We rent out positioning rigs to assembly plants and test labs, which run them hard and return them dirty.
We need a precision linear module for these rigs: a short, covered slide driven by a servo motor.

1. Volume is 2,000 a year, at no more than €400 ex works without the motor.
2. Travel is 39 mm from stop to stop, at 100 mm/s or more with our motor at 3,000 rpm. Positions hold within 0.1 mm.
3. It gives 320 N of lasting thrust for 2 million double strokes, and lifts 32 kg when mounted upright.
4. The table carries 2,370 N pressing squarely on it, or 40 N·m of roll.
5. Our motor gives 0.32 N·m and has a 0.3 N·m holding brake. Its coupling clamps a 5 mm shaft, 15 mm long. Its mount has a 20 mm spigot and four M3 screws on a 26 mm circle.
6. Our tables are flat underneath. They have two groups of four M4 screws, each group 55 mm across by 30 mm along the travel, with 4 mm pins midway. The groups are 60 mm apart, centre to centre. On older tables they are 80 mm apart, and there 15 mm of travel will do.
7. Our base plates have four M4 threads on 25 x 100 mm.
8. It fits within 250 mm long, 70 mm wide and 45 mm high, and weighs at most 1.5 kg.
9. Chips and screws dropped from above stay off the running surfaces.
10. Customers will drive it into its stops at the motor's rated torque. That must do no damage.
11. It is greased from either side with a pointed-nozzle gun, with nothing taken apart. Nothing sticks out sideways to be knocked off.
12. Our technicians can change a worn drive without spilling the guide's parts.
13. The maker is a precision machining and grinding shop. Its profile grinder cuts plain circular arcs only, and the tooling budget covers one large die.

The designer's answer:

**Loads at the screw and the table**

Upright, 32 kg weighs 314 N, or about 319 N with the carriages. Wiper drag may lift that past 320 N, and must be measured. Two million double strokes of 39 mm make 156 km. The 2,370 N and the 40 N·m size the guide. A customer who runs into a stop at 0.32 N·m is the worst thrust case.

**Fitting a guide and a screw into 70 x 45 mm**

| Option | At the brief's limits | Result |
|---|---|---|
| One 15 mm rail under the screw | base 6 + rail block 24 + nut 14 = 44 mm, before any housing, table pad or cover | too high |
| Two 12 mm rails beside the screw | two blocks of 27 leave 16 mm for a 14 mm nut: 1 mm a side for its housing | no wall left |
| U-shaped frame with raceways in its walls | screw and carriages lie inside; 62 wide, 40 high | chosen |
| One long carriage | to reach tables at 80 mm it is 137 mm long, and 39 mm of travel then needs a 180 mm frame | loses: longer and heavier |
| Two separate carriages | fit both | chosen |

Only one carriage holds a nut. The table ties the other to it.

Each carriage reaches 28.3 mm from its middle to its end plate. At 60 mm spacing, with 2 mm buffers at both ends, 39 mm of travel needs 39 + 60 + 56.6 + 4 = 159.6 mm. The frame is 160 mm long.

**Which drive a 0.32 N·m motor can turn**

| Drive | Torque at 320 N | Speed at 3,000 rpm |
|---|---|---|
| Belt, 12 mm pulley | 320 x 6 mm = 1.9 N·m | 1,885 mm/s |
| Sliding screw, 2.5 mm lead, 30% efficient | 0.42 N·m | 125 mm/s |
| Ball screw, 5 mm lead | 0.28 + 0.10 idle = 0.38 N·m | 250 mm/s |
| Ball screw, 1 mm lead | 0.06 + 0.10 idle = 0.16 N·m | 50 mm/s |
| **Ball screw, 2.5 mm lead** | 0.14 + 0.10 idle = 0.24 N·m | 125 mm/s |

The ball screws are taken as 90% efficient. The idle drag is an estimate, still to be measured. A rolled 8 x 2.5 screw of grade 7 serves the cost aim; a ground one would buy accuracy that 0.1 mm doesn't ask for.

The fixed end has a matched pair of 6 x 15 x 5 angular contact bearings, rated 1.6 kN. If that rating holds for pure thrust, their life at 320 N is (1,600/320)³ = 125 million turns, and the duty is 62 million. At 25° contact a pair's thrust counts 1.41-fold, which leaves 45 million. The screw itself is rated 2.2 kN. At the other end two 695 bearings slide in their seat, so the screw can grow.

A ball screw runs back. Under 319 N it does so with at most 319 x 0.0025/(2π) = 0.127 N·m, which the motor's 0.3 N·m brake holds.

**Four ball rows from a grinder that cuts only arcs**

One row a side would need gothic arches to carry load both ways, and the grinder can't cut them. Two rows a side in plain arcs do the same work. Balls of 3 mm run 38 mm apart across the frame, at heights of 9.4 and 13.6 mm, in grooves of 1.56 mm radius. They clasp the frame's ridge at 45°. Their lines of force then cross the guide's mid-height 21.1 mm from the centre; clasped the other way round it would be 16.9 mm, and roll would load the balls a quarter more.

- Pressing: each carriage takes 1,185 N on 26 balls, of which the raceways' crowned ends relieve 4, so 1,185/22/0.707 = 76 N a ball.
- Roll: 20 N·m a carriage on two rows with a 14.9 mm lever is 670 N a row, or 61 N a ball.
- Frame wall: 593 N pushes outward on each side. Behind the lower wire relief the wall is 3.0 mm: 593 x 4.6 x 6/(36 x 3.0²) = 51 MPa, or some 150 MPa if the relief's square corners triple it.

Each of the eight circuits holds 32 balls. Moulded end caps and turn guides lead them round, and wires keep them in when a carriage is out of the frame.

**Keeping dirt out and getting grease in**

The cover is 45 mm wide over a frame mouth of 44 mm. The carriage plates pass 0.8 mm under it, and their pads rise beside it to 40 mm. Its screw heads stay 2.35 mm below a flat table. Rubber wipers close the carriage ends, except at the wire reliefs behind the raceways, at the bevels of the frame's mouth and for 0.1 mm round the screw, 0.8 mm in its groove. Each plate has a grease nipple on both sides, sunk 0.4 mm below the surface. A cross gallery feeds the ball circuits, and the nut on the carriage that has one.

**Hitting the stops**

Rated torque gives 0.32 x 2π x 0.9/0.0025 = 724 N. Upright and moving down, the 319 N load adds to it. Two buffers share the 1,043 N: 522 N on a flat top 4.7 mm across is 30 MPa. Posts on the end cap back the struck plate at 522/19.3 mm² = 27 MPa. Reliefs in the end blocks take the carriage's screw heads, so the buffers can give.

**Where the one large die goes**

| Piece | Material | Process | What that asks of the shape |
|---|---|---|---|
| Frame | 100Cr6 | drawn channel, milled, induction hardened, ground | one constant section |
| Carriages | 16MnCr5 | milled, case hardened, ground | open raceways |
| Carriage plates | 6061 | milled | pads skimmed in pairs |
| Floating block | A380 | die cast, seat and faces machined | draft, cored pockets |
| Fixed block | 6061 | milled | seat, thread and centring open to one side |
| Cover | 6063 | extruded | all detail runs lengthwise |
| Cover supports | 6061 | sawn bar | plain block |
| End caps, turn guides | acetal | moulded | one design for all ends |
| Buffers | TPU | moulded | parted under the head |
| Wipers | NBR | moulded | parted beyond the lip |
| Wiper plates | stainless 304 | stamped | flat |
| Retaining wires | stainless 304 | bent | bends in one plane |
| Ring nuts, spacer | 11SMnPb30 | turned | round |

The die goes to the floating block, which needs little cutting afterwards. On the fixed block nearly every working face is machined anyway. Steel carriage plates would add about 0.24 kg and break the mass limit.

Bought parts are the screw with its nut, bearings, balls, screws, lock nut, dowels, clip, O-rings and nipples. No cable or hose runs inside; the motor's cable stays outside the module.

**Assembly and service**

1. Fit the nut to its carriage, fill the ball circuits, add wires and wipers, and run in the screw.
2. Slide one carriage in from each end of the frame.
3. Fit the fixed block. Its holes leave 0.25 mm of float. Run the nut up to it, so that the screw finds its own line, and tighten. Then run both carriages to the floating end and tighten that block.
4. Add the plates, supports and cover.

For a drive change the nut and its ring nut (16 mm) pass through the end cap's bore, 16.3 mm at its narrowest. The wiper and its plate come off first. They also hold the wires, and their screws hold the cap, so cap and wires must be held on meanwhile. The nut carriage therefore stays in the frame, whose walls keep its wires and balls in, and the nut leaves by the floating end once the free carriage is out. As soon as the wiper plate is off, its two screws go back in to hold the cap.

**Check against the brief**

| Target | Verdict |
|---|---|
| €400 | not costed, and to be priced before release; served by the rolled screw, drawn channel, single large die and shared mouldings |
| 39 mm travel | 39.4 mm at nominal sizes, only 0.4 mm to spare; the tolerances must be summed, and the frame lengthened if they take more |
| 15 mm with 80 mm tables | met: 19.4 mm |
| 100 mm/s | met: 125 mm/s |
| 0.1 mm position | to be tested; lead error is up to 0.052 mm in 300 mm, and nut play adds to it; 0.048 mm is left for that, to be agreed with the supplier |
| 320 N, 2 million double strokes | to be tested; 125 million turns against 62 if the bearings' rating holds for pure thrust, but only 45 at 25° contact: the supplier must confirm the rating, or the pair must grow |
| 32 kg upright | met: about 319 N with the carriages, before wiper drag; the motor gives (0.32 - 0.10) x 2π x 0.9/0.0025 = 498 N after idle drag |
| 2,370 N; 40 N·m | to be tested; a carriage takes 1,185 N against an estimated dynamic rating of 7.8 kN, and roll loads the balls less |
| Motor, table and base patterns | met: 5 x 15 mm shaft, 20 mm spigot, M3 on 26 mm; M4 on 55 x 30 mm, 4 mm pins; base holes on 25 x 100 mm |
| 250 x 70 x 45 mm | met: 226 x 62 x 40 |
| 1.5 kg | met: about 1.3 kg |
| Dirt from above | met for what falls straight down |
| Stops | to be tested, once the TPU grade, the impact at 125 mm/s and the bearings' static rating at 724 N are worked out |
| Greasing, nothing sticking out | met |
| Drive change | to be tried on the first unit before release; no ball may get out |

Trade-offs I accept, save those marked open:

- The 12 mm slots between frame and cover stay open to chips from the side. Open: if the buyer's chips fly or bounce there, brush strips must be added.
- Table and cover must come off to reach the base screws.
- About 30 N at mid-span can press the cover onto a carriage plate. Open: its crown must rise unless the buyer rules this out.
- A user who stays 2 mm clear of each buffer has 35 mm of travel.
- There are no limit switches.
- Without a table the carriages can meet, metal on metal. Open: at rated torque that may do damage, so a spacer must go between their plates.

design.py (build123d, millimetres) builds the pieces and their assembly, and ends with product, the parts list, where each made piece names the folder of its shop programs. Its other words: bodies: what moves as one, the first standing still; joins: how the copies of a body hold; joints: a tree, each at 0 in the pose drawn; after: joints that move first; flexible: thin and springy; stops: copies that meet at the end of a range; couples: gears, screws, belts and cables; order: each copy with the way it comes from, and how far; show: about six seconds of the product at work; stands: false if it is held, hung or bolted down; mounted: what a wall, door or bench holds; carries: the load of its use; yearly: how many are made in a year; spec: the ratings, loads, sizes and flows of such a product; lead: screwed in along its way; tools: tool points with their payload; unit: two parts of one bought reducer or screw; tolerances: datums, sizes and fits that matter, by piece. Part 1 of 2:

FILE: design.py
"""Precision linear module: a steel U-frame with ground raceways, a ball screw 8 x 2.5, two carriages and a cover plate.

x runs across, y along the travel toward the drive end, z up from the base. Pieces that share the module's
section keep its heights, and have their origin on the base plane under their mating face or their middle.
"""
import math

from build123d import *


# Screws and holes
M3, M3_CORE, M3_CLEAR = 3, 2.5, 3.4
M3_SINK_D, M3_SINK = 6, 3.3  # counterbore for a cap screw
M4, M4_CORE = 4, 3.3
M25, M25_CORE = 2.5, 2.05
DRILL_POINT = 118
LEAD_IN = 0.3
EDGE = 0.4
DOWEL_D, DOWEL_L = 3, 8
DOWEL_PILOT, DOWEL_PRESS, DOWEL_SLIP = 2.9, 2.98, 3.02
DOWEL_BAND = 0.018  # of the press hole after hardening; at its widest it still grips an m6 pin
DOWEL_IN = DOWEL_L / 2
SLIP_DEPTH, SLIP_DRILL = DOWEL_IN + 0.5, DOWEL_IN + 1.5  # blind, so that a dowel can't work out
DOWEL_SLOT = 0.6  # the second dowel's hole is a slot, longer by this in line with the first

# Frame
FRAME_L, FRAME_W, FRAME_H = 160, 50, 22
FLOOR, TROUGH_W, TROUGH_R = 6, 39, 2.286
TROUGH_BEVEL, TOP_BEVEL, FOOT_BEVEL = 2.5, 0.5, 3
TROUGH_LEAD = 0.4  # lets the wipers' lips in at the frame's ends
BAND_Z, BAND_STEP = 9, 0.3  # the ground reference band stands proud of the side below it
SOLE_RELIEF_W, SOLE_RELIEF = 16, 0.3
MOUNT_X, MOUNT_Y, MOUNT_D, MOUNT_SINK_D, MOUNT_SINK = 25, 100, 4.5, 8, 4.2  # for ISO 4762 M4, reached with the carriages run to the other end
AXIS_Z = 16  # the screw's height
END_SCREWS = [(side * x, z) for x, z in ((21.8, 16.5), (19.5, 4)) for side in (1, -1)]
END_THREAD, END_DRILL = 7.5, 9

# Ball guide
# Two rows a side run in ground circular arcs, and clasp the frame's ridge between them at 45 degrees, back to back for a
# long lever in roll: the upper rows carry what presses down, the lower rows what lifts.
# A nominal ball just touches; balls picked in 2 micron steps give the preload.
BALL_D, BALL_GAP = 3, 0.02
ROW_X, ROW_Z, ROW_PITCH, RETURN_X = 19, 11.5, 4.2, 13.5
ROWS = [ROW_Z - ROW_PITCH / 2, ROW_Z + ROW_PITCH / 2]
RACE_R, CONTACT = 0.52 * BALL_D, 45
RACE_SHIFT = (RACE_R - BALL_D / 2) * math.sin(math.radians(CONTACT))
# How much wider a raceway's radius is, and how far from its end: a lead-in, and on the carriages a crown behind it
FRAME_RUN_IN = [(LEAD_IN, 0), (0, 1.5)]
CARRIAGE_RUN_IN = [(LEAD_IN, 0), (0.012, 0.8), (0, 4)]
RETURN_D, RETURN_LEAD = 3.3, 0.2
RETURNS = [(side * RETURN_X, z) for side in (1, -1) for z in ROWS]
TURN_X, TURN_R = (ROW_X + RETURN_X) / 2, (ROW_X - RETURN_X) / 2
ROW_BALLS, TURN_BALLS = 13, 3
WIRE_D, WIRE_X, WIRE_R, HOOK_X = 0.6, 21.15, 1.2, 15.5
HOOKS = [(side * HOOK_X, z) for side in (1, -1) for z in ROWS]
WIRE_SLOT, WIRE_RELIEF_X = 1.2, 21.7

# Carriages
CARRIAGE_Y, LEAST_SPACING = 45, 60
BODY_L, BODY_W, BODY_LOW, BODY_TOP, BODY_BEVEL = 40, 37, 6.7, 26, 0.7
BODY_BORE = 11
CAP_SCREWS = [(side * 11.5, 18.5) for side in (1, -1)]
CAP_SCREW_L, CAP_THREAD, CAP_DRILL = 16, 8.5, 10
PLATE_SCREW_X, PLATE_SCREW_Y, PLATE_THREAD, PLATE_DRILL = 15.5, 14, 5.5, 7
PLATE_SCREWS = [(i * PLATE_SCREW_X, j * PLATE_SCREW_Y) for j in (1, -1) for i in (1, -1)]
PLATE_DOWELS = [(side * PLATE_SCREW_X, 0) for side in (1, -1)]
GREASE_Y, GREASE_Z = 7.5, 30
# A drop on each side opens into the flanks of both return holes; a fine one meters the nut's share
DROP_D, DROP_X, DROP_END, METER_D = 2, 11.5, 8.9, 1
SIDE_DROPS = [(side * DROP_X, GREASE_Y) for side in (1, -1)]
DROPS = [(0, GREASE_Y), *SIDE_DROPS]

# Carriage plate
PLATE_L, PLATE_W, PAD_W, PAD_TOP, WEB_TOP = 47, 62, 7, 40, 33.2
PAD_X, PAD_Y, PAD_THREAD, PAD_DRILL, PAD_LEAD = 55, 30, 8, 10, 0.1
PAD_ROOT_R = 0.762
PIN_D, PIN_PILOT, PIN_DEPTH = 4, 3.8, 7
PAD_HOLES = [(i * PAD_X / 2, j * PAD_Y / 2) for j in (1, -1) for i in (1, -1)]
PIN_HOLES = [(side * PAD_X / 2, 0) for side in (1, -1)]
GALLERY_D = 4
NIPPLE_D, NIPPLE_L, NIPPLE_HEAD_D, NIPPLE_HEAD = 5, 4, 6, 1.8  # funnel nipple; its serrations and valve are left undrawn
NIPPLE_SINK_D, NIPPLE_SINK, NIPPLE_PILOT, NIPPLE_SEAT = 6.3, 2.2, 4.8, 6.5
ORING_D, ORING_CORD, ORING_SEAT_D, ORING_SEAT = 2.5, 1, 4.8, 0.75

# End cap, turn guide, wiper and wiper plate
CAP_W, CAP_T, CAP_TOP = 37.6, 6.2, 25.5
CAP_BORE = 16.4  # the ball nut and its ring nut pass, so the screw is changed with the ball circuits shut
CAP_FACE, CAP_HOLE, MOULD_DRAFT = 2.2, 2.7, 1
CAP_POCKETS, CAP_POCKET_R = [(15.8, 20.5, 3, 7), (10.6, 22.7, 4.4, 2.6)], 1  # x, z, width, height; cored out of the outer side
BOSS_D, BOSS_H, BOSS_SEAT_D, BOSS_SEAT = 4.5, 1.2, 4.6, 1.5
POST_D, POST_CORE = 5.4, 2
CHANNEL_D = 3.26
SCOOP_D, SCOOP_Y = 2.7, 2.2
TONGUE_W, TONGUE_Y = 0.8, 0.9  # its tip lies in the frame's relief, outside the balls' path
GUIDE_R, GUIDE_H, GUIDE_PLAY = 1.6, 8, 0.1
GATE_RELIEF = 0.7  # room for the vestige of the turn guide's gate
WIRE_BED, WIRE_BED_W = 0.7, 1
WIPER_ROOM, WIPER_T, WIPER_WEB, WIPER_BORE = 1.5, 1.7, 0.9, 8.2
LIP_T, LIP_SLANT, LIP_PRESS, LIP_LAND, LIP_ROOT, LOBE_ROOT_R = 0.8, 45, 0.2, 0.5, 1.3, 0.3
SHIELD_T, SHIELD_GAP, SHIELD_TOP, SHIELD_BORE, SHIELD_R, HOOK_HOLE = 0.61, 1.8, 25, 10, 1, 1.1  # the gap is that to the trough, which the lip spans
SHIELD_W, SHIELD_LOW = TROUGH_W - 2 * SHIELD_GAP, FLOOR + SHIELD_GAP
LIP_Y = (SHIELD_GAP + LIP_PRESS) / math.tan(math.radians(LIP_SLANT))
LIP_INNER_Y = LIP_Y + LIP_T / math.sin(math.radians(LIP_SLANT))
CAP_SCREW_HEAD = 1.4
SHIELD_Y = BODY_L / 2 + CAP_T + WIPER_ROOM
NOSE_Y = SHIELD_Y + SHIELD_T

# Ball screw and nut
SCREW_D, LEAD, PITCH_D, NUT_BALL_D, THREAD_GROOVE_D = 8, 2.5, 8.3, 1.588, 1.66
NUT_D, NUT_FIT, NUT_FROM, NUT_TO, NUT_BORE = 14, 0.02, -11.5, 14.5, 8.5
NUT_WIPER_D, NUT_WIPER_L = 11, 2
CIRCUITS, CIRCUIT_BALLS, FIRST_CROSSING, CROSSING_STEP = 3, 16, -570, 480  # degrees along the thread
CROSSING_ANGLES = [FIRST_CROSSING + k * CROSSING_STEP for k in range(CIRCUITS)]
CROSSING, CROSSING_LIFT, INSERT_L, INSERT_W = 80, 0.85, 7, 4.6
KEY_Y, KEY_D, KEY_DEPTH = -6.5, 3.2, 1.2
RING_D, RING_PITCH, RING_L, RING_BORE, RING_BEVEL = 16, 1, 8, 12, 0.7
RING_NOSE_D, RING_NOSE = RING_D - 2 * RING_BEVEL, 3.5  # a plain nose does the clamping, so that the thread stays clear of the tap's lead
RING_SLOT, RING_SLOT_DEPTH = 2.381, 1.5  # a 3/32 cutter's width
RING_CORE = RING_D - RING_PITCH
RING_THREAD, RING_DRILL = 8, 9.5  # to the tap's tip; the ring's last full thread lies 3.7 pitches short of it

# Bearings (bore, outside, width, inner ring's outside) and journals
FIXED_BEARING, FLOATING_BEARING = (6, 15, 5, 8.9), (5, 13, 4, 7.6)
FIXED_SHOULDER, FLOATING_SHOULDER = 3, 5  # from the frame's ends
SPACER_D, SPACER_L, SPACER_BORE, SPACER_BEVEL = 8.8, 11, 6.1, 0.3
LOCK_PITCH, LOCK_AF, LOCK_L, LOCK_THREAD = 0.75, 10, 5.2, 7.5
DRIVE_D, DRIVE_L, DRIVE_FLAT = 5, 15, 0.5  # 5 h7 for a clamping coupling
CLIP_T, CLIP_GROOVE_D, CLIP_GROOVE_W, CLIP_END = 0.6, 4.8, 0.7, 2
FIXED_Y = FRAME_L / 2 + FIXED_SHOULDER
FLOATING_Y = -FRAME_L / 2 - FLOATING_SHOULDER
SPACER_Y = FIXED_Y + 2 * FIXED_BEARING[2]
CLIP_Y = FLOATING_Y - 2 * FLOATING_BEARING[2]

# End blocks
BLOCK_W, BLOCK_T, BLOCK_LOW, BLOCK_TOP, BLOCK_R = 49, 10.5, 0.5, 25, 3
BLOCK_CLEAR = 3.5  # each block floats on its screws, and is tightened where the ball screw has centred it
HEAD_RELIEF_D, HEAD_RELIEF = 6, 2  # takes the cap screws' heads, so that the buffers have their whole height to give
FLANGE_T, POCKET_RADII, POCKET_FLAT = 6, (5, 5, 4.5, 4.5), 0.5
NOSE_W, NOSE_L, NOSE_LOW, NOSE_PLAN_R, NOSE_EDGE_R = 26, 10, 6, 3.5, 2.5
CAST_DRAFT, CORE_DRAFT, CAST_STOCK = 1.5, 2.5, 0.4
PLATE_STOCK, NOSE_STOCK = 1.1, 0.8  # milled off the top
BLOCK_EDGE_R, ROOT_R, MILLED_R = 1.2, 0.8, 2
CORE_D, CORE_DEPTH, FLOATING_SEAT = 12.4, 17.5, 15
CORINGS, CORING_DEPTH = [(11.5, 17.4, 6.4, 4.8), (-11.5, 17.4, 6.4, 4.8), (0, 5.2, 15, 4.4)], 8.5  # x, z, width, height
FLOATING_PLAY, SEAT_LEAD = 0.02, 0.5
FIXED_L, HUB_W, HUB_TOP, HUB_R, HUB_GAP = 23.5, 29, 30, 3, 0.5
SHOULDER_BORE = 12
CREST_D = 15.1  # the ring nut's thread is bored to this after tapping, so that the bearings pass
CENTRING_D, CENTRING_DEPTH = 20, 2  # 20 H7 for the motor mount
MOTOR_PCD, MOTOR_THREAD, MOTOR_DRILL = 26, 6, 7.5
MOTOR_HOLES = [(i * MOTOR_PCD / 2 * math.sqrt(0.5), AXIS_Z + j * MOTOR_PCD / 2 * math.sqrt(0.5)) for j in (1, -1) for i in (1, -1)]
BUFFERS = [(side * 10.5, 11.3) for side in (1, -1)]
BUFFER_D, BUFFER_T, PEG_D, PEG_L, PEG_HOLE, PEG_DRILL = 6, 2, 4.2, 4, 4, 5
PEG_RIBS, RIB_D, RIB_L, OVER_RIBS = 4, 1.2, 3.2, 4.6  # crush ribs

# Cover and its supports
SUPPORT_H, SUPPORT_SCREW_X, SUPPORT_THREAD, SUPPORT_DRILL = 9, 12, 7.5, 9  # the screws that hold the supports
COVER_W, COVER_T = 45, 2
COVER_L, COVER_Z = FRAME_L + 2 * BLOCK_T, BLOCK_TOP + SUPPORT_H
COVER_SCREW_X, COVER_SCREW_IN = 17.5, 3.5  # the second from the support's inner face
BEAD_W, BEAD_H = 1, 3
CROWN_X, CROWN_SLOPE, CROWN_H = 13.5, 0.7, 2.8
FLUTES, FLUTE_DEPTH = (3.2, 7.6, 12.1), 0.2  # the edges of the middle flute and of the outer ones
RELIEF_FROM, RELIEF_TO, RELIEF_DEPTH = 3, 13.2, 1.1
VEE_W, VEE_DEPTH = 0.8, 0.3
COVER_SCREWS = [(i * COVER_SCREW_X, j * (FRAME_L / 2 + COVER_SCREW_IN)) for j in (1, -1) for i in (1, -1)]

# Travel
OUTWARD = FRAME_L / 2 - BUFFER_T - NOSE_Y - CARRIAGE_Y
INWARD = 2 * CARRIAGE_Y + OUTWARD - 2 * (NOSE_Y + CAP_SCREW_HEAD)
TURN_PER_MM = -360 / LEAD

LOW = (Align.CENTER, Align.CENTER, Align.MIN)
HIGH = (Align.CENTER, Align.CENTER, Align.MAX)
UP, DOWN, FORE, AFT = (0, 0, 1), (0, 0, -1), (0, 1, 0), (0, -1, 0)


def across(y):
    """The section plane at y: its own x and y are the module's x and z."""
    return Plane.XZ.offset(-y)


def at_y(y, spots):
    return [(x, y, z) for x, z in spots]


def at_z(z, spots):
    return [(x, y, z) for x, y in spots]


def mirrored(half):
    """The whole outline from the corners of its right half."""
    return [*half, *((-x, z) for x, z in reversed(half))]


def point_length(d):
    return d / 2 / math.tan(math.radians(DRILL_POINT / 2))


def holes(mouths, way, *steps, lead=0.0, point=False):
    """Stepped holes from each mouth along way; steps are (diameter, depth), the widest first."""
    with Locations(*[Plane(origin=mouth, z_dir=way) for mouth in mouths]):
        for d, depth in steps:
            Cylinder(d / 2, depth, align=LOW, mode=Mode.SUBTRACT)
        if lead:
            Cone(steps[0][0] / 2 + lead, steps[0][0] / 2, lead, align=LOW, mode=Mode.SUBTRACT)
        if point:
            with Locations((0, 0, depth)):
                Cone(d / 2, 0, point_length(d), align=LOW, mode=Mode.SUBTRACT)


def cones(mouths, way, d, length, draft, mode):
    """Moulded pins, or the holes that pins leave: d at the mouth, and narrower along way."""
    with Locations(*[Plane(origin=mouth, z_dir=way) for mouth in mouths]):
        Cone(d / 2, d / 2 - length * math.tan(math.radians(draft)), length, align=LOW, mode=mode)


# ---------------------------------------------------------------- frame

def race_centres(outward):
    """x and z of the four arcs; outward is 1 in the frame and -1 in a carriage."""
    shift = outward * RACE_SHIFT
    return [(side * (ROW_X - shift), ROW_Z + row * (ROW_PITCH / 2 + shift)) for side in (1, -1) for row in (-1, 1)]


def race_profile(length, run_in):
    """Radius and y along a raceway, from end to end."""
    half = [(RACE_R + wider, length / 2 - inward) for wider, inward in run_in]
    return [*((r, -y) for r, y in half), *reversed(half)]


def cut_raceways(outward, length, run_in):
    with BuildPart(mode=Mode.PRIVATE) as groove:
        with BuildSketch():
            Polygon((0, -length / 2), *race_profile(length, run_in), (0, length / 2), align=None)
        revolve(axis=Axis.Y)
    with Locations(*at_y(0, race_centres(outward))):
        add(groove.part, mode=Mode.SUBTRACT)


def trough(wider=0.0):
    """The section of the frame's hollow, carried on past its top."""
    with BuildSketch() as section:
        with Locations((0, FLOOR - wider)):
            RectangleRounded(TROUGH_W + 2 * wider, FRAME_H, TROUGH_R + wider, align=(Align.CENTER, Align.MIN))
    return section.sketch


def make_frame():
    side, wall, foot = FRAME_W / 2, TROUGH_W / 2, FRAME_W / 2 - BAND_STEP
    with BuildPart() as frame:
        with BuildSketch(Plane.XZ) as section:
            Polygon(*mirrored([
                (SOLE_RELIEF_W / 2, SOLE_RELIEF), (SOLE_RELIEF_W / 2, 0), (foot - FOOT_BEVEL, 0), (foot, FOOT_BEVEL),
                (foot, BAND_Z), (side, BAND_Z), (side, FRAME_H - TOP_BEVEL), (side - TOP_BEVEL, FRAME_H),
                (wall + TROUGH_BEVEL, FRAME_H), (wall, FRAME_H - TROUGH_BEVEL), (wall, FLOOR)]), align=None)
            fillet([v for v in section.vertices() if abs(v.Y - FLOOR) < 0.01], TROUGH_R)
        extrude(amount=FRAME_L / 2, both=True)
        cut_raceways(1, FRAME_L, FRAME_RUN_IN)
        with BuildSketch(Plane.XZ):  # the retaining wires and the end caps' tongues run in these reliefs
            with Locations(*[(0, z) for z in ROWS]):
                Rectangle(2 * WIRE_RELIEF_X, WIRE_SLOT)
        extrude(amount=FRAME_L / 2, both=True, mode=Mode.SUBTRACT)
        mounts = [(i * MOUNT_X / 2, j * MOUNT_Y / 2, FLOOR) for i in (1, -1) for j in (1, -1)]
        holes(mounts, DOWN, (MOUNT_SINK_D, MOUNT_SINK), (MOUNT_D, FLOOR), lead=LEAD_IN)
        for y, way in ((FRAME_L / 2, AFT), (-FRAME_L / 2, FORE)):
            holes(at_y(y, END_SCREWS), way, (M3, END_THREAD), (M3_CORE, END_DRILL), point=True)
        lead = extrude(across(FRAME_L / 2) * trough(TROUGH_LEAD), amount=2 * TROUGH_LEAD, taper=45, mode=Mode.PRIVATE)
        with PolarLocations(0, 2):
            add(lead, mode=Mode.SUBTRACT)
    return frame.part


# ---------------------------------------------------------------- end blocks

def screw_pockets():
    """Four pockets for the screw heads, open to the sides; the lower ones are open downward too."""
    with BuildSketch() as pockets:
        for (x, z), r in zip(END_SCREWS, POCKET_RADII):
            high = 2 * r if z > AXIS_Z else 4 * r
            with Locations((x + math.copysign(r, x), z + r - high / 2)):
                RectangleRounded(4 * r, high, r - POCKET_FLAT)
    return pockets.sketch


def casting_cores():
    """What the die's rear half leaves hollow: the bearing seat, the buffers' holes, three pockets and the reliefs for the cap screws' heads."""
    with BuildPart() as cores:
        cones([(0, CAST_STOCK, AXIS_Z)], AFT, CORE_D, CORE_DEPTH + CAST_STOCK, CORE_DRAFT, Mode.ADD)
        cones(at_y(CAST_STOCK, BUFFERS), AFT, PEG_HOLE - 0.2, CORING_DEPTH, CORE_DRAFT, Mode.ADD)
        with BuildSketch(across(CAST_STOCK)):
            for x, z, wide, high in CORINGS:
                with Locations((x, z)):
                    RectangleRounded(wide, high, 1.6)
        extrude(amount=CORING_DEPTH, taper=CORE_DRAFT)
        fillet([e for f in cores.faces().filter_by(Plane.XZ) if f.center().Y < 0 for e in f.edges()], ROOT_R)
        cones(at_y(CAST_STOCK, CAP_SCREWS), AFT, HEAD_RELIEF_D, HEAD_RELIEF + CAST_STOCK, CORE_DRAFT, Mode.ADD)
    return cores.part


def floating_casting():
    """The floating block as it leaves the die, which draws along -y from the rear face."""
    with BuildPart() as nose:
        with BuildSketch(across(BLOCK_EDGE_R - BLOCK_T)):
            with Locations((0, NOSE_LOW)):
                Rectangle(NOSE_W, BLOCK_TOP + NOSE_STOCK - NOSE_LOW, align=(Align.CENTER, Align.MIN))
        extrude(amount=NOSE_L + BLOCK_EDGE_R, taper=CAST_DRAFT)
        fillet(nose.edges().filter_by(Axis.Z).group_by(Axis.Y)[0], NOSE_PLAN_R)
        lids = [nose.faces().sort_by(Axis.Z)[k] for k in (0, -1)]
        fillet([e for lid in lids for e in lid.edges() if e.center().Y < -BLOCK_T - 1], NOSE_EDGE_R)
    with BuildPart() as pockets:
        extrude(across(-BLOCK_T) * screw_pockets(), amount=BLOCK_T - FLANGE_T, dir=FORE, taper=CORE_DRAFT)
        fillet([e for f in pockets.faces().group_by(Axis.Y)[-1] for e in f.edges()], ROOT_R)
    with BuildPart() as casting:
        with BuildSketch(across(CAST_STOCK)):
            with Locations((0, BLOCK_LOW)):
                RectangleRounded(BLOCK_W, BLOCK_TOP + PLATE_STOCK - BLOCK_LOW, BLOCK_R, align=(Align.CENTER, Align.MIN))
        extrude(amount=BLOCK_T + CAST_STOCK, taper=CAST_DRAFT)
        fillet(casting.faces().sort_by(Axis.Y)[0].edges(), BLOCK_EDGE_R)
        add(nose.part)
        root = [e for e in casting.edges(Select.NEW) if abs(e.center().Y + BLOCK_T) < 0.01 and e.center().Z < AXIS_Z + 1]
        fillet(root, ROOT_R)
        add(pockets.part, mode=Mode.SUBTRACT)
        add(casting_cores(), mode=Mode.SUBTRACT)
    return casting.part


def block_holes(way):
    """What both end blocks have; way leads from the frame's end into the block."""
    holes(at_y(0, END_SCREWS), way, (BLOCK_CLEAR, FLANGE_T))
    holes(at_y(0, BUFFERS), way, (PEG_HOLE, PEG_DRILL), lead=LEAD_IN, point=True)
    under_support = [(side * SUPPORT_SCREW_X, way[1] * BLOCK_T / 2, BLOCK_TOP) for side in (1, -1)]
    holes(under_support, DOWN, (M3, SUPPORT_THREAD), (M3_CORE, SUPPORT_DRILL), point=True)


def make_floating_block():
    with BuildPart() as block:
        add(floating_casting())
        split(bisect_by=Plane.XZ, keep=Keep.TOP)
        split(bisect_by=Plane.XY.offset(BLOCK_TOP), keep=Keep.BOTTOM)
        holes([(0, 0, AXIS_Z)], AFT, (FLOATING_BEARING[1] + FLOATING_PLAY, FLOATING_SEAT), lead=SEAT_LEAD)
        block_holes(AFT)
    return block.part


def make_fixed_block():
    with BuildPart() as block:
        with BuildSketch(Plane.XZ):
            with Locations((0, BLOCK_LOW)):
                RectangleRounded(BLOCK_W, BLOCK_TOP - BLOCK_LOW, MILLED_R, align=(Align.CENTER, Align.MIN))
        extrude(amount=BLOCK_T, dir=FORE)
        extrude(across(BLOCK_T) * screw_pockets(), amount=BLOCK_T - FLANGE_T, dir=AFT, mode=Mode.SUBTRACT)
        with BuildSketch(across(BLOCK_T)):
            with Locations((0, BLOCK_LOW)):
                RectangleRounded(HUB_W, HUB_TOP - BLOCK_LOW, HUB_R, align=(Align.CENTER, Align.MIN))
        extrude(amount=FIXED_L - BLOCK_T, dir=FORE)
        with Locations((0, BLOCK_T, BLOCK_TOP)):  # room for the ends of support and cover
            Box(HUB_W, 2 * HUB_GAP, HUB_TOP, align=LOW, mode=Mode.SUBTRACT)
        holes([(0, FIXED_L, AXIS_Z)], AFT, (CENTRING_D, CENTRING_DEPTH), (FIXED_BEARING[1], FIXED_L - FIXED_SHOULDER), (SHOULDER_BORE, FIXED_L), lead=LEAD_IN)
        holes([(0, FIXED_L - CENTRING_DEPTH, AXIS_Z)], AFT, (RING_D, RING_THREAD), lead=LEAD_IN)
        holes(at_y(0, CAP_SCREWS), FORE, (HEAD_RELIEF_D, HEAD_RELIEF))
        holes(at_y(FIXED_L, MOTOR_HOLES), AFT, (M3, MOTOR_THREAD), (M3_CORE, MOTOR_DRILL), point=True)
        block_holes(FORE)
    return block.part


def make_buffer():
    with BuildPart() as buffer:
        cones([(0, 0, 0)], UP, BUFFER_D, BUFFER_T, 5, Mode.ADD)
        fillet(buffer.edges().sort_by(Axis.Z)[-1], 0.5)
        cones([(0, 0, 0)], DOWN, PEG_D, PEG_L, MOULD_DRAFT, Mode.ADD)
        chamfer(buffer.edges().sort_by(Axis.Z)[0], 0.5)
        ribs = [spot.position for spot in PolarLocations((OVER_RIBS - RIB_D) / 2, PEG_RIBS, start_angle=45).locations]
        cones(ribs, DOWN, RIB_D, RIB_L, MOULD_DRAFT, Mode.ADD)
    return buffer.part


# ---------------------------------------------------------------- cover

def cover_section():
    """The corners of the extrusion, with z from its underside."""
    edge, flute = COVER_W / 2, CROWN_H - FLUTE_DEPTH
    a, b, c = FLUTES
    return mirrored([
        (RELIEF_FROM, 0), (RELIEF_FROM, RELIEF_DEPTH), (RELIEF_TO, RELIEF_DEPTH), (RELIEF_TO, 0), (edge, 0),
        (edge, BEAD_H), (edge - BEAD_W + 0.3, BEAD_H), (edge - BEAD_W - 0.3, COVER_T),
        (COVER_SCREW_X + VEE_W / 2, COVER_T), (COVER_SCREW_X, COVER_T - VEE_DEPTH), (COVER_SCREW_X - VEE_W / 2, COVER_T),
        (CROWN_X + CROWN_SLOPE, COVER_T), (CROWN_X, CROWN_H),
        (c + FLUTE_DEPTH, CROWN_H), (c, flute), (b, flute), (b - FLUTE_DEPTH, CROWN_H), (a + FLUTE_DEPTH, CROWN_H), (a, flute)])


def make_cover():
    with BuildPart() as cover:
        with BuildSketch(Plane.XZ):
            Polygon(*cover_section(), align=None)
        extrude(amount=COVER_L / 2, both=True)
        holes(at_z(0, COVER_SCREWS), UP, (M3_CLEAR, BEAD_H))
    return cover.part


def make_cover_support():
    """Its inner face lies on y = 0."""
    with BuildPart() as support:
        Box(COVER_W, BLOCK_T, SUPPORT_H, align=(Align.CENTER, Align.MIN, Align.MIN))
        holes([(side * SUPPORT_SCREW_X, BLOCK_T / 2, SUPPORT_H) for side in (1, -1)], DOWN, (M3_SINK_D, M3_SINK), (M3_CLEAR, SUPPORT_H))
        holes([(side * COVER_SCREW_X, COVER_SCREW_IN, SUPPORT_H) for side in (1, -1)], DOWN, (M3, SUPPORT_H))
    return support.part


# ---------------------------------------------------------------- carriages

def carriage_body(with_nut):
    side, end = BODY_W / 2, BODY_L / 2
    with BuildPart() as body:
        with BuildSketch(Plane.XZ):
            Polygon(*mirrored([(side - BODY_BEVEL, BODY_LOW), (side, BODY_LOW + BODY_BEVEL), (side, BODY_TOP - EDGE), (side - EDGE, BODY_TOP)]), align=None)
            with Locations((0, AXIS_Z)):
                Circle(BODY_BORE / 2, mode=Mode.SUBTRACT)
        extrude(amount=end, both=True)
        cut_raceways(-1, BODY_L, CARRIAGE_RUN_IN)
        for y, way in ((end, AFT), (-end, FORE)):
            holes(at_y(y, RETURNS), way, (RETURN_D, end), lead=RETURN_LEAD)
            holes(at_y(y, CAP_SCREWS), way, (BOSS_SEAT_D, BOSS_SEAT), (M25, CAP_THREAD), (M25_CORE, CAP_DRILL), point=True)
        holes(at_z(BODY_TOP, PLATE_SCREWS), DOWN, (M3, PLATE_THREAD), (M3_CORE, PLATE_DRILL), point=True)
        holes(at_z(BODY_TOP, PLATE_DOWELS), DOWN, (DOWEL_PRESS, DOWEL_IN), (DOWEL_PILOT, DOWEL_IN + 1), lead=LEAD_IN, point=True)
        holes(at_z(BODY_TOP, SIDE_DROPS), DOWN, (DROP_D, BODY_TOP - DROP_END), point=True)
        if with_nut:
            holes([(0, -end, AXIS_Z)], FORE, (RING_D, RING_THREAD), (NUT_D, end + NUT_TO))
            holes([(0, -end, AXIS_Z)], FORE, (RING_CORE, RING_DRILL), point=True)  # the drill's cone leads the nut into its seat
            holes([(0, GREASE_Y, BODY_TOP)], DOWN, (METER_D, BODY_TOP - AXIS_Z))
            holes([(0, KEY_Y, BODY_TOP)], DOWN, (M3, BODY_TOP - AXIS_Z))
    return body.part


def make_nut_carriage():
    return carriage_body(True)


def make_free_carriage():
    return carriage_body(False)


def make_carriage_plate():
    side, web = PLATE_W / 2, WEB_TOP - BODY_TOP
    with BuildPart() as plate:
        with BuildSketch(Plane.XY.offset(BODY_TOP)) as plan:
            Rectangle(PLATE_W, PLATE_L)
            chamfer(plan.vertices(), EDGE)
        extrude(amount=PAD_TOP - BODY_TOP)
        with BuildSketch(Plane.XZ):  # the cover passes between the pads
            with Locations((0, WEB_TOP)):
                RectangleRounded(PLATE_W - 2 * PAD_W, PAD_TOP, PAD_ROOT_R, align=(Align.CENTER, Align.MIN))
        extrude(amount=PLATE_L / 2, both=True, mode=Mode.SUBTRACT)
        holes(at_z(PAD_TOP, PAD_HOLES), DOWN, (M4, PAD_THREAD), (M4_CORE, PAD_DRILL), lead=PAD_LEAD, point=True)
        holes(at_z(PAD_TOP, PIN_HOLES), DOWN, (PIN_D, PIN_DEPTH), (PIN_PILOT, PIN_DEPTH + 1), lead=PAD_LEAD, point=True)  # 4 H7 for ISO 8734 pins
        holes(at_z(WEB_TOP, PLATE_SCREWS), DOWN, (M3_SINK_D, M3_SINK), (M3_CLEAR, web))
        holes(at_z(BODY_TOP, PLATE_DOWELS), UP, (DOWEL_PILOT, SLIP_DRILL), point=True)
        holes(at_z(BODY_TOP, PLATE_DOWELS[:1]), UP, (DOWEL_SLIP, SLIP_DEPTH), lead=LEAD_IN)
        for wide, deep, taper in ((DOWEL_SLIP, SLIP_DEPTH, 0), (DOWEL_SLIP + 2 * LEAD_IN, LEAD_IN, 45)):  # the slot only clocks the plate
            with BuildSketch(Plane.XY.offset(BODY_TOP)):
                with Locations(PLATE_DOWELS[1]):
                    SlotCenterToCenter(DOWEL_SLOT, wide)
            extrude(amount=deep, taper=taper, mode=Mode.SUBTRACT)
        holes(at_z(BODY_TOP, DROPS), UP, (ORING_SEAT_D, ORING_SEAT), (DROP_D, GREASE_Z - BODY_TOP))
        for hand in (1, -1):
            holes([(hand * side, GREASE_Y, GREASE_Z)], (-hand, 0, 0), (NIPPLE_SINK_D, NIPPLE_SINK), (NIPPLE_D, NIPPLE_SEAT), (NIPPLE_PILOT, NIPPLE_SEAT + 1), (GALLERY_D, side))
    return plate.part


def cap_outline():
    side = CAP_W / 2
    return mirrored([(side - BODY_BEVEL, BODY_LOW), (side, BODY_LOW + BODY_BEVEL), (side, CAP_TOP - BODY_BEVEL), (side - BODY_BEVEL, CAP_TOP)])


def turn_channel():
    """The room in which the balls turn about the z axis, on the side of +y."""
    with BuildPart() as room:
        with BuildSketch(Plane.XZ):
            Rectangle(TURN_R, CHANNEL_D, align=(Align.MIN, Align.CENTER))
            with Locations((TURN_R, 0)):
                Circle(CHANNEL_D / 2)
        revolve(axis=Axis.Z, revolution_arc=180)
    return room.part


def cut_turns(mode):
    """The four ball turns of an end cap, and the pockets of its two turn guides."""
    room = turn_channel()
    with Locations(*[(side * TURN_X, 0, z) for side in (1, -1) for z in ROWS]):
        add(room, mode=mode)
    with Locations((TURN_X, 0, ROW_Z), (-TURN_X, 0, ROW_Z)):
        Cylinder(GUIDE_R + GUIDE_PLAY, GUIDE_H + 2 * GUIDE_PLAY, mode=mode)
        Box(2 * TURN_R, 2 * GATE_RELIEF, ROW_PITCH, mode=mode)


def cap_screw_holes(mode):
    cones(at_y(CAP_T + WIPER_ROOM, CAP_SCREWS), AFT, CAP_HOLE + 0.1, BOSS_H + CAP_T + WIPER_ROOM, MOULD_DRAFT / 2, mode)


def make_end_cap():
    """Its face on the carriage lies on y = 0."""
    bed = CAP_T - WIRE_BED
    with BuildPart() as cap:
        with BuildSketch(Plane.XZ):
            Polygon(*cap_outline(), align=None)
        extrude(amount=CAP_T, dir=FORE, taper=MOULD_DRAFT)
        with BuildSketch(across(CAP_T)):
            for x, z, wide, high in CAP_POCKETS:
                with Locations((x, z), (-x, z)):
                    RectangleRounded(wide, high, CAP_POCKET_R)
        extrude(amount=CAP_T - CAP_FACE, taper=MOULD_DRAFT, mode=Mode.SUBTRACT)
        with BuildSketch(across(SCOOP_Y)):  # scoops, which lift the balls out of the frame's raceways
            with Locations(*[(side * (ROW_X - 1), z) for side in (1, -1) for z in ROWS]):
                SlotCenterToCenter(2, SCOOP_D)
        extrude(amount=CAP_T - SCOOP_Y, dir=FORE, taper=MOULD_DRAFT)
        # Tongues carry each turn's outer wall on ahead of its scoop, so that a ball lands on the curve and meets no edge
        for start, length, taper in ((TONGUE_Y, SCOOP_Y - TONGUE_Y, 0), (SCOOP_Y, bed - SCOOP_Y, MOULD_DRAFT / 2)):
            with BuildSketch(across(start)):
                with Locations(*[(side * (WIRE_X - WIRE_D / 2 - 1), z) for side in (1, -1) for z in ROWS]):
                    Rectangle(2, TONGUE_W)
            extrude(amount=length, dir=FORE, taper=taper)
        cones(at_y(0, CAP_SCREWS), AFT, BOSS_D, BOSS_H, MOULD_DRAFT, Mode.ADD)
        cones(at_y(CAP_T, CAP_SCREWS), FORE, BOSS_D, WIPER_ROOM, MOULD_DRAFT, Mode.ADD)  # set the wiper's squeeze
        cones(at_y(CAP_T, BUFFERS), FORE, POST_D, WIPER_ROOM, MOULD_DRAFT, Mode.ADD)  # back the wiper plate where the buffers strike it
        cones(at_y(CAP_T + WIPER_ROOM, BUFFERS), AFT, POST_CORE, CAP_T + WIPER_ROOM - CAP_FACE, MOULD_DRAFT, Mode.SUBTRACT)
        cap_screw_holes(Mode.SUBTRACT)
        cones([(0, CAP_T, AXIS_Z)], AFT, CAP_BORE, CAP_T, MOULD_DRAFT / 2, Mode.SUBTRACT)
        cut_turns(Mode.SUBTRACT)
        with BuildSketch(*[Plane.XY.offset(z) for z in ROWS]):  # beds for the legs of the retaining wires
            with Locations((HOOK_X - WIRE_D, bed)):
                Rectangle(CAP_W, CAP_T, align=Align.MIN)
            with Locations((WIRE_X - WIRE_R, bed - WIRE_R + WIRE_D / 2)):
                Rectangle(CAP_W, CAP_T, align=Align.MIN)
                Circle(WIRE_R - WIRE_D / 2, mode=Mode.SUBTRACT)
            mirror(about=Plane.YZ)
        extrude(amount=WIRE_BED_W / 2, both=True, mode=Mode.SUBTRACT)
    return cap.part


def make_turn_guide():
    with BuildPart() as guide:
        with BuildSketch(Plane.XZ):
            Rectangle(GUIDE_R, GUIDE_H, align=(Align.MIN, Align.CENTER))
            with Locations(*[(TURN_R, z - ROW_Z) for z in ROWS]):
                Circle(CHANNEL_D / 2, mode=Mode.SUBTRACT)
        revolve(axis=Axis.Z, revolution_arc=180)
    return guide.part


def shield_outline():
    """Of the wiper plate, and of the part of the wiper that it clamps."""
    with BuildSketch() as outline:
        with Locations((0, SHIELD_LOW)):
            RectangleRounded(SHIELD_W, SHIELD_TOP - SHIELD_LOW, SHIELD_R, align=(Align.CENTER, Align.MIN))
    return outline.sketch


def lip_form(tip, root, land=0.0):
    """Trough and raceways, moved out by the lip's press at y = tip, and narrowing at its slant back to y = root; it ends at the frame's top."""
    with BuildSketch() as lobes:
        with Locations(*[(side * (ROW_X + LIP_PRESS - 1), z) for side in (1, -1) for z in ROWS]):
            SlotCenterToCenter(2, 2 * RACE_R)
    lobe_depth = (RACE_R - LOBE_ROOT_R) / math.tan(math.radians(LIP_SLANT))
    with BuildPart() as form:
        for outline, depth in ((trough(LIP_PRESS), tip - root), (lobes.sketch, lobe_depth)):
            extrude(across(tip) * outline, amount=depth, taper=LIP_SLANT)
            if land:
                extrude(across(tip) * outline, amount=-land)
        split(bisect_by=Plane.XY.offset(FRAME_H), keep=Keep.BOTTOM)
    return form.part


def make_wiper():
    """Its face on the end cap lies on y = 0; a long lip slants forward onto the frame's trough and raceways, and bends to them."""
    outside, inside = lip_form(LIP_Y, 0, LIP_LAND), lip_form(LIP_INNER_Y, LIP_ROOT)
    with BuildPart() as wiper:
        add(outside)
        add(inside, mode=Mode.SUBTRACT)
        extrude(Plane.XZ * shield_outline(), amount=WIPER_T, dir=FORE)
        holes([(0, 0, AXIS_Z)], FORE, (WIPER_BORE, WIPER_T))
        holes([(0, WIPER_T, AXIS_Z)], AFT, (SHIELD_BORE, WIPER_T - WIPER_WEB))
        holes(at_y(0, CAP_SCREWS), FORE, (BOSS_D, WIPER_T))
        holes(at_y(0, BUFFERS), FORE, (POST_D, WIPER_T))
        with BuildSketch(Plane.XZ):
            with Locations(*[(x + math.copysign(0.2, x), z) for x, z in HOOKS]):
                SlotOverall(1.9, 1.3)
        extrude(amount=WIPER_T, dir=FORE, mode=Mode.SUBTRACT)
    return wiper.part


def shield_holes():
    """x, z and diameter of each hole in the wiper plate."""
    return [(0, AXIS_Z, SHIELD_BORE), *((x, z, CAP_HOLE) for x, z in CAP_SCREWS), *((x, z, HOOK_HOLE) for x, z in HOOKS)]


def make_wiper_plate():
    with BuildPart() as plate:
        with BuildSketch(Plane.XZ):
            add(shield_outline())
            for x, z, d in shield_holes():
                with Locations((x, z)):
                    Circle(d / 2, mode=Mode.SUBTRACT)
        extrude(amount=SHIELD_T, dir=FORE)
    return plate.part


def wire_corners():
    """The wire's centre line, with x from its straight run."""
    leg, hook = BODY_L / 2 + CAP_T - WIRE_BED / 2, HOOK_X - WIRE_X
    return [(hook, -NOSE_Y), (hook, -leg), (0, -leg), (0, leg), (hook, leg), (hook, NOSE_Y)]


def make_retaining_wire():
    with BuildPart() as wire:
        with BuildLine() as run:
            FilletPolyline(*wire_corners(), radius=WIRE_R)
        with BuildSketch(Plane(origin=wire_corners()[0], z_dir=FORE)):
            Circle(WIRE_D / 2)
        sweep(path=run.wire())
    return wire.part


def circuit(z):
    """The centres of the balls of the circuit at that height, on the carriage's +x side: loaded row, return row, then the two turns."""
    step = 2 * math.asin((BALL_D + BALL_GAP) / 2 / TURN_R)
    turn = [(TURN_X + TURN_R * math.sin(a), BODY_L / 2 + TURN_R * math.cos(a)) for a in (step * (k - (TURN_BALLS - 1) / 2) for k in range(TURN_BALLS))]
    last = turn[0][1] - BALL_D - BALL_GAP
    row = [last * (2 * k / (ROW_BALLS - 1) - 1) for k in range(ROW_BALLS)]
    return at_z(z, [*((x, y) for x in (ROW_X, RETURN_X) for y in row), *turn, *((x, -y) for x, y in turn)])


# ---------------------------------------------------------------- screw drive; these pieces have their axis along z

def make_ring_nut():  # M16 x 1
    with BuildPart() as ring:
        with Locations((0, 0, RING_NOSE)):
            Cylinder(RING_D / 2, RING_L - RING_NOSE, align=LOW)
        chamfer(ring.edges().filter_by(GeomType.CIRCLE), RING_BEVEL)
        Cylinder(RING_NOSE_D / 2, RING_NOSE, align=LOW)
        Cylinder(RING_BORE / 2, RING_L, align=LOW, mode=Mode.SUBTRACT)
        with Locations((0, 0, RING_L)):
            Box(RING_D, RING_SLOT, RING_SLOT_DEPTH, align=HIGH, mode=Mode.SUBTRACT)
    return ring.part


def make_spacer():
    with BuildPart() as spacer:
        Cylinder(SPACER_D / 2, SPACER_L, align=LOW)
        Cylinder(SPACER_BORE / 2, SPACER_L, align=LOW, mode=Mode.SUBTRACT)
        chamfer(spacer.edges().filter_by(GeomType.CIRCLE), SPACER_BEVEL)
    return spacer.part


def thread_turn():
    """One turn of the ball groove, from angle 0 at z = 0."""
    with BuildPart() as turn:
        with BuildLine():
            path = Helix(LEAD, LEAD, PITCH_D / 2)
        with BuildSketch(Plane(origin=path @ 0, z_dir=path % 0)):
            Circle(THREAD_GROOVE_D / 2)
        sweep(path=path, is_frenet=True)
    return turn.part


def cut_thread(start, end):
    turn = thread_turn()
    with Locations(*[(0, 0, k * LEAD) for k in range(math.floor(start / LEAD), math.ceil(end / LEAD))]):
        add(turn, mode=Mode.SUBTRACT)


def make_ball_screw():
    """z is the module's y."""
    lock = SPACER_Y + SPACER_L - 1
    drive = lock + LOCK_THREAD
    with BuildPart() as screw:
        with Locations((0, 0, FLOATING_Y)):
            Cylinder(SCREW_D / 2, FIXED_Y - FLOATING_Y, align=LOW, rotation=(0, 0, 90))
        cut_thread(FLOATING_Y - 1, FIXED_Y - 2 * LEAD)
        with Locations((0, 0, FIXED_Y)):
            Cylinder(FIXED_BEARING[0] / 2, drive - FIXED_Y, align=LOW)
        with Locations((0, 0, drive)):
            Cylinder(DRIVE_D / 2, DRIVE_L, align=LOW)
        with Locations((0, 0, FLOATING_Y)):
            Cylinder(FLOATING_BEARING[0] / 2, FLOATING_Y - CLIP_Y + CLIP_END, align=HIGH)
        rims = screw.edges().filter_by(GeomType.CIRCLE).sort_by(Axis.Z)
        chamfer([rims[0], rims[-1]], EDGE)
        with BuildSketch(Plane.XY.offset(CLIP_Y)):
            Circle(SCREW_D / 2)
            Circle(CLIP_GROOVE_D / 2, mode=Mode.SUBTRACT)
        extrude(amount=-CLIP_GROOVE_W, mode=Mode.SUBTRACT)
        with Locations((0, DRIVE_FLAT - DRIVE_D / 2, drive + 3)):  # flat for the coupling's screw
            Box(DRIVE_D, DRIVE_D, DRIVE_L, align=(Align.CENTER, Align.MAX, Align.MIN), mode=Mode.SUBTRACT)
    return screw.part


def nut_path(angle):
    """A ball's centre in a circuit that crosses the screw's land at angle 0 and z = 0."""
    angle = (angle + 180) % 360 - 180
    share = min(max(angle / CROSSING + 0.5, 0), 1)
    r = PITCH_D / 2 + CROSSING_LIFT * math.sin(math.pi * share)
    z = LEAD * (angle / 360 + 0.5 - share * share * (3 - 2 * share))
    return Vector(r * math.cos(math.radians(angle)), r * math.sin(math.radians(angle)), z)


def crossings():
    """Where the return inserts sit in the nut."""
    return [Location((0, 0, LEAD * (a / 360 + 0.5)), (0, 0, a)) for a in CROSSING_ANGLES]


def nut_balls():
    """The balls of all circuits, evenly spaced along their path."""
    path = Polyline(*[nut_path(a) for a in range(0, 361, 2)])
    spots = [path @ (k / CIRCUIT_BALLS) for k in range(CIRCUIT_BALLS)]
    return [crossing * Location(spot) for crossing in crossings() for spot in spots]


def insert_window():
    with BuildPart() as window:
        with BuildSketch(Plane.YZ):
            RectangleRounded(INSERT_L, INSERT_W, 1)
        extrude(amount=NUT_D / 2)
    return window.part


def make_ball_nut():
    """z is the carriage's y, and -y is up."""
    window = insert_window()
    with BuildPart() as nut:
        with Locations((0, 0, NUT_FROM)):
            Cylinder((NUT_D - NUT_FIT) / 2, NUT_TO - NUT_FROM, align=LOW)
            chamfer(nut.edges().filter_by(GeomType.CIRCLE), EDGE)
            Cylinder(NUT_BORE / 2, NUT_TO - NUT_FROM, align=LOW, rotation=(0, 0, 90), mode=Mode.SUBTRACT)
        holes([(0, 0, NUT_FROM)], UP, (NUT_WIPER_D, NUT_WIPER_L))
        holes([(0, 0, NUT_TO)], DOWN, (NUT_WIPER_D, NUT_WIPER_L))
        cut_thread(NUT_FROM, NUT_TO)
        with Locations(*crossings()):
            add(window, mode=Mode.SUBTRACT)
        holes([(0, -NUT_D / 2, GREASE_Y)], FORE, (DROP_D, NUT_D / 2))
        holes([(0, -NUT_D / 2, KEY_Y)], FORE, (KEY_D, KEY_DEPTH))
    return nut.part


def make_return_insert():
    with BuildPart() as insert:
        Cylinder(NUT_D / 2 - 0.1, INSERT_W + 1, rotation=(0, 0, 180))
        Cylinder(NUT_BORE / 2, INSERT_W + 1, rotation=(0, 0, 180), mode=Mode.SUBTRACT)
        add(insert_window(), mode=Mode.INTERSECT)
        with BuildLine():
            path = Spline(*[nut_path(a) for a in range(-84, 85, 14)])
        with BuildSketch(Plane(origin=path @ 0, z_dir=path % 0)):
            Circle(THREAD_GROOVE_D / 2 + 0.05)
        sweep(path=path, mode=Mode.SUBTRACT)
    return insert.part


def make_nut_wiper():
    with BuildPart() as wiper:
        Cylinder(NUT_WIPER_D / 2, NUT_WIPER_L, align=LOW)
        Cylinder(WIPER_BORE / 2, NUT_WIPER_L, align=LOW, mode=Mode.SUBTRACT)
    return wiper.part


# ---------------------------------------------------------------- standard parts

def make_ball(d):
    with BuildPart() as ball:
        Sphere(d / 2)
    return ball.part


def make_inner_ring(bore, outside, width, ring):
    with BuildPart() as inner:
        Cylinder(ring / 2, width, align=LOW)
        Cylinder(bore / 2, width, align=LOW, mode=Mode.SUBTRACT)
    return inner.part


def make_outer_ring(bore, outside, width, ring):
    """Balls, cage and shields are drawn as one with the outer ring"""
    with BuildPart() as outer:
        Cylinder(outside / 2, width, align=LOW)
        Cylinder(ring / 2 + 0.05, width, align=LOW, mode=Mode.SUBTRACT)
        holes([(0, 0, 0)], UP, (outside + bore - ring, 0.3))
        holes([(0, 0, width)], DOWN, (outside + bore - ring, 0.3))
    return outer.part


def hex_socket(top, key, depth):
    with BuildSketch(Plane.XY.offset(top)) as socket:
        RegularPolygon(key / 2, 6, major_radius=False)
    extrude(socket.sketch, amount=-depth, mode=Mode.SUBTRACT)


def make_cap_screw(length, d=M3, head_d=5.5, key=2.5):  # ISO 4762
    with BuildPart() as screw:
        Cylinder(head_d / 2, d, align=LOW)
        Cylinder(d / 2, length, align=HIGH)
        rims = screw.edges().filter_by(GeomType.CIRCLE).sort_by(Axis.Z)
        chamfer([rims[0], rims[-1]], 0.1 * d)
        hex_socket(d, key, 0.55 * d)
    return screw.part


def make_button_screw(d, length, head_d, head, key):  # ISO 7380
    rim, crown, tip = 0.15 * head, 0.6 * key + 0.1, 0.12 * d
    with BuildPart() as screw:
        with BuildSketch(Plane.XZ):
            with BuildLine():
                Polyline((crown, head), (0, head), (0, -length), (d / 2 - tip, -length), (d / 2, tip - length), (d / 2, 0), (head_d / 2, 0), (head_d / 2, rim))
                RadiusArc((head_d / 2, rim), (crown, head), -0.6 * head_d)
            make_face()
        revolve(axis=Axis.Z)
        hex_socket(head, key, 0.65 * head)
    return screw.part


def make_set_screw(length=4, key=1.5):  # ISO 4026
    with BuildPart() as screw:
        Cylinder(M3 / 2, length, align=HIGH)
        chamfer(screw.edges().sort_by(Axis.Z)[0], 0.36)
        hex_socket(0, key, 1.5)
    return screw.part


def make_lock_nut():  # ISO 4032
    with BuildPart() as nut:
        with BuildSketch():
            RegularPolygon(LOCK_AF / 2, 6, major_radius=False)
            Circle(FIXED_BEARING[0] / 2, mode=Mode.SUBTRACT)
        extrude(amount=LOCK_L)
    return nut.part


def make_dowel():  # ISO 8734
    with BuildPart() as dowel:
        Cylinder(DOWEL_D / 2, DOWEL_L, align=LOW)
        chamfer(dowel.edges().filter_by(GeomType.CIRCLE), 0.2)
    return dowel.part


def make_circlip(lug=2.5, back=1.1, lug_w=1.7, gap=0.8, eye=1):  # DIN 471
    inner, apart = CLIP_GROOVE_D / 2, gap / 2 + lug_w / 2
    with BuildPart() as clip:
        with BuildSketch() as flat:
            with Locations((0, 0.2 * back)):
                Circle(inner + 0.8 * back)
            with Locations((-apart, -0.6 * inner), (apart, -0.6 * inner)):
                Rectangle(lug_w, inner + lug, align=(Align.CENTER, Align.MAX))
            Circle(inner + lug, mode=Mode.INTERSECT)
            Circle(inner, mode=Mode.SUBTRACT)
            Rectangle(gap, inner + 2 * lug, align=(Align.CENTER, Align.MAX), mode=Mode.SUBTRACT)
            fillet(flat.vertices(), 0.15 * back)
            down = math.sqrt((inner + lug - eye) ** 2 - apart**2)
            with Locations((-apart, -down), (apart, -down)):
                Circle(eye / 2, mode=Mode.SUBTRACT)
        extrude(amount=CLIP_T)
    return clip.part


def make_o_ring():
    with BuildPart() as ring:
        Torus((ORING_D + ORING_CORD) / 2, ORING_CORD / 2)
    return ring.part


def make_grease_nipple():
    with BuildPart() as nipple:
        Cylinder(NIPPLE_HEAD_D / 2, NIPPLE_HEAD, align=LOW)
        Cylinder(NIPPLE_D / 2 + 0.015, NIPPLE_L, align=HIGH)
        chamfer(nipple.edges().sort_by(Axis.Z)[0], EDGE)
        holes([(0, 0, NIPPLE_HEAD)], DOWN, (1.5, NIPPLE_HEAD + NIPPLE_L), lead=1.6)  # the funnel
    return nipple.part


def facing(spot, way):
    """A round piece at spot, with its z along way."""
    return Plane(origin=spot, z_dir=way).location


def on_axis(y):
    """A piece of the screw drive, with its z along the module's y."""
    return Location((0, y, AXIS_Z), (-90, 0, 0))

HALF_TURN = Rotation(0, 0, 180)
SIDES = [Location(), HALF_TURN]
CARRIAGES = [turn * Location((0, CARRIAGE_Y, 0)) for turn in SIDES]  # the nut carriage, then the free one
CARRIAGE_ENDS = [carriage * turn for carriage in CARRIAGES for turn in SIDES]
FRAME_ENDS = [turn * Location((0, FRAME_L / 2, 0)) for turn in SIDES]  # the fixed end, then the floating one

if __name__ == "__main__":
    end_cap, turn_guide, wiper, wiper_plate, wire = make_end_cap(), make_turn_guide(), make_wiper(), make_wiper_plate(), make_retaining_wire()
    plate, support, buffer, ring_nut = make_carriage_plate(), make_cover_support(), make_buffer(), make_ring_nut()
    guide_ball, nut_ball, insert, nut_wiper = make_ball(BALL_D), make_ball(NUT_BALL_D), make_return_insert(), make_nut_wiper()
    fixed_inner, fixed_outer = make_inner_ring(*FIXED_BEARING), make_outer_ring(*FIXED_BEARING)
    floating_inner, floating_outer = make_inner_ring(*FLOATING_BEARING), make_outer_ring(*FLOATING_BEARING)
    long_screw, short_screw, dowel = make_cap_screw(12), make_cap_screw(8), make_dowel()
    cover_screw, cap_screw = make_button_screw(M3, 8, 5.7, 1.65, 2), make_button_screw(M25, CAP_SCREW_L, 4.7, CAP_SCREW_HEAD, 1.5)
    o_ring, nipple = make_o_ring(), make_grease_nipple()
    nut = on_axis(CARRIAGE_Y)

    assembly = Compound(children=[
        Location() * make_frame(),  # Frame-1
        Location((0, FRAME_L / 2, 0)) * make_fixed_block(),  # Fixed block-1
        Location((0, -FRAME_L / 2, 0)) * make_floating_block(),  # Floating block-1
        *[end * facing((x, FLANGE_T, z), FORE) * long_screw for end in FRAME_ENDS for x, z in END_SCREWS],  # Block screw
        *[end * facing((x, 0, z), AFT) * buffer for end in FRAME_ENDS for x, z in BUFFERS],  # Buffer
        *[end * Location((0, 0, BLOCK_TOP)) * support for end in FRAME_ENDS],  # Cover support
        *[end * Location((side * SUPPORT_SCREW_X, BLOCK_T / 2, COVER_Z - M3_SINK)) * long_screw for end in FRAME_ENDS for side in (1, -1)],  # Support screw
        Location((0, 0, COVER_Z)) * make_cover(),  # Cover-1
        *[Location((x, y, COVER_Z + COVER_T)) * cover_screw for x, y in COVER_SCREWS],  # Cover screw
        on_axis(0) * make_ball_screw(),  # Ball screw-1
        nut * make_ball_nut(),  # Ball nut-1
        *[nut * crossing * insert for crossing in crossings()],  # Return insert
        *[nut * spot * nut_ball for spot in nut_balls()],  # Nut ball
        *[nut * Location((0, 0, z)) * nut_wiper for z in (NUT_FROM, NUT_TO - NUT_WIPER_L)],  # Nut wiper
        *[on_axis(FIXED_Y + k * FIXED_BEARING[2]) * fixed_inner for k in range(2)],  # Fixed bearing inner ring
        *[on_axis(FIXED_Y + k * FIXED_BEARING[2]) * fixed_outer for k in range(2)],  # Fixed bearing outer ring
        *[on_axis(FLOATING_Y - k * FLOATING_BEARING[2]) * floating_inner for k in (1, 2)],  # Floating bearing inner ring
        *[on_axis(FLOATING_Y - k * FLOATING_BEARING[2]) * floating_outer for k in (1, 2)],  # Floating bearing outer ring
        on_axis(CLIP_Y - CLIP_T) * make_circlip(),  # Circlip-1
        on_axis(SPACER_Y) * make_spacer(),  # Spacer-1
        on_axis(SPACER_Y + SPACER_L) * make_lock_nut(),  # Lock nut, thread lock-1
        on_axis(SPACER_Y) * ring_nut,  # Ring nut, thread lock-1
        facing((0, CARRIAGE_Y + NUT_FROM, AXIS_Z), AFT) * ring_nut,  # Ring nut, thread lock-2
        CARRIAGES[0] * make_nut_carriage(),  # Nut carriage-1
        CARRIAGES[1] * make_free_carriage(),  # Free carriage-1
        Location((0, CARRIAGE_Y + KEY_Y, AXIS_Z + NUT_D / 2 - KEY_DEPTH + 4)) * make_set_screw(),  # Set screw-1
        *[end * Location((0, BODY_L / 2, 0)) * end_cap for end in CARRIAGE_ENDS],  # End cap
        *[end * Location((side * TURN_X, BODY_L / 2, ROW_Z)) * turn_guide for end in CARRIAGE_ENDS for side in (1, -1)],  # Turn guide
        *[end * Location(spot) * guide_ball for end in CARRIAGE_ENDS for z in ROWS for spot in circuit(z)],  # Guide ball
        *[end * Location((WIRE_X, 0, z)) * wire for end in CARRIAGE_ENDS for z in ROWS],  # Retaining wire
        *[end * Location((0, BODY_L / 2 + CAP_T, 0)) * wiper for end in CARRIAGE_ENDS],  # Wiper
        *[end * Location((0, SHIELD_Y, 0)) * wiper_plate for end in CARRIAGE_ENDS],  # Wiper plate
        *[end * facing((x, NOSE_Y, z), FORE) * cap_screw for end in CARRIAGE_ENDS for x, z in CAP_SCREWS],  # Cap screw, thread lock
        *[carriage * plate for carriage in CARRIAGES],  # Carriage plate
        *[carriage * Location((x, y, BODY_TOP - DOWEL_IN)) * dowel for carriage in CARRIAGES for x, y in PLATE_DOWELS],  # Plate dowel
        *[carriage * Location((x, y, WEB_TOP - M3_SINK)) * short_screw for carriage in CARRIAGES for x, y in PLATE_SCREWS],  # Plate screw
        *[carriage * Location((x, y, BODY_TOP + ORING_SEAT / 2)) * o_ring for carriage in CARRIAGES for x, y in DROPS],  # O-ring
        *[carriage * facing((side * (PLATE_W / 2 - NIPPLE_SINK), GREASE_Y, GREASE_Z), (side, 0, 0)) * nipple for carriage in CARRIAGES for side in (1, -1)],  # Grease nipple
    ])


def copies(piece, *numbers):
    return [f"{piece}-{n}" for n in numbers]


def series(piece, first, count):
    return copies(piece, *range(first, first + count))


def put(names, way=None, travel=0):
    return {"put": names, "from": way, "travel": travel} if way else {"put": names}


RING_NUT, LOCK_NUT, CAP_SCREW = "Ring nut, thread lock", "Lock nut, thread lock", "Cap screw, thread lock"
PER_CIRCUIT = 2 * (ROW_BALLS + TURN_BALLS)
NUT_PARTS = ["Ball nut-1", *series("Return insert", 1, CIRCUITS), *series("Nut ball", 1, CIRCUITS * CIRCUIT_BALLS), *series("Nut wiper", 1, 2)]


def carriage_parts(c):
    """What both carriages have; c is 0 for the nut carriage and 1 for the free one."""
    counts = {"End cap": 2, "Turn guide": 4, "Guide ball": 4 * PER_CIRCUIT, "Retaining wire": 4, "Wiper": 2, "Wiper plate": 2, CAP_SCREW: 4,
              "Carriage plate": 1, "Plate dowel": 2, "Plate screw": 4, "O-ring": len(DROPS), "Grease nipple": 2}
    return [name for piece, n in counts.items() for name in series(piece, c * n + 1, n)]


def guide_balls(e, k):
    """The k-th ball, from 0, of both circuits on the +x side of carriage end e."""
    return [f"Guide ball-{(2 * e + row) * PER_CIRCUIT + k + 1}" for row in (0, 1)]


def cap_group(e):
    """End cap e (0 to 3) with the balls of its four turns, shut in by the turn guides."""
    inward = AFT if e in (0, 3) else FORE
    return {"group": f"cap {e + 1}", "steps": [
        put([f"End cap-{e + 1}"]),
        *(put([*guide_balls(e, 2 * ROW_BALLS + k), *guide_balls(e ^ 1, 2 * ROW_BALLS + TURN_BALLS + k)], inward, 10) for k in (1, 0, 2)),
        put(series("Turn guide", 2 * e + 1, 2), inward, 10)]}
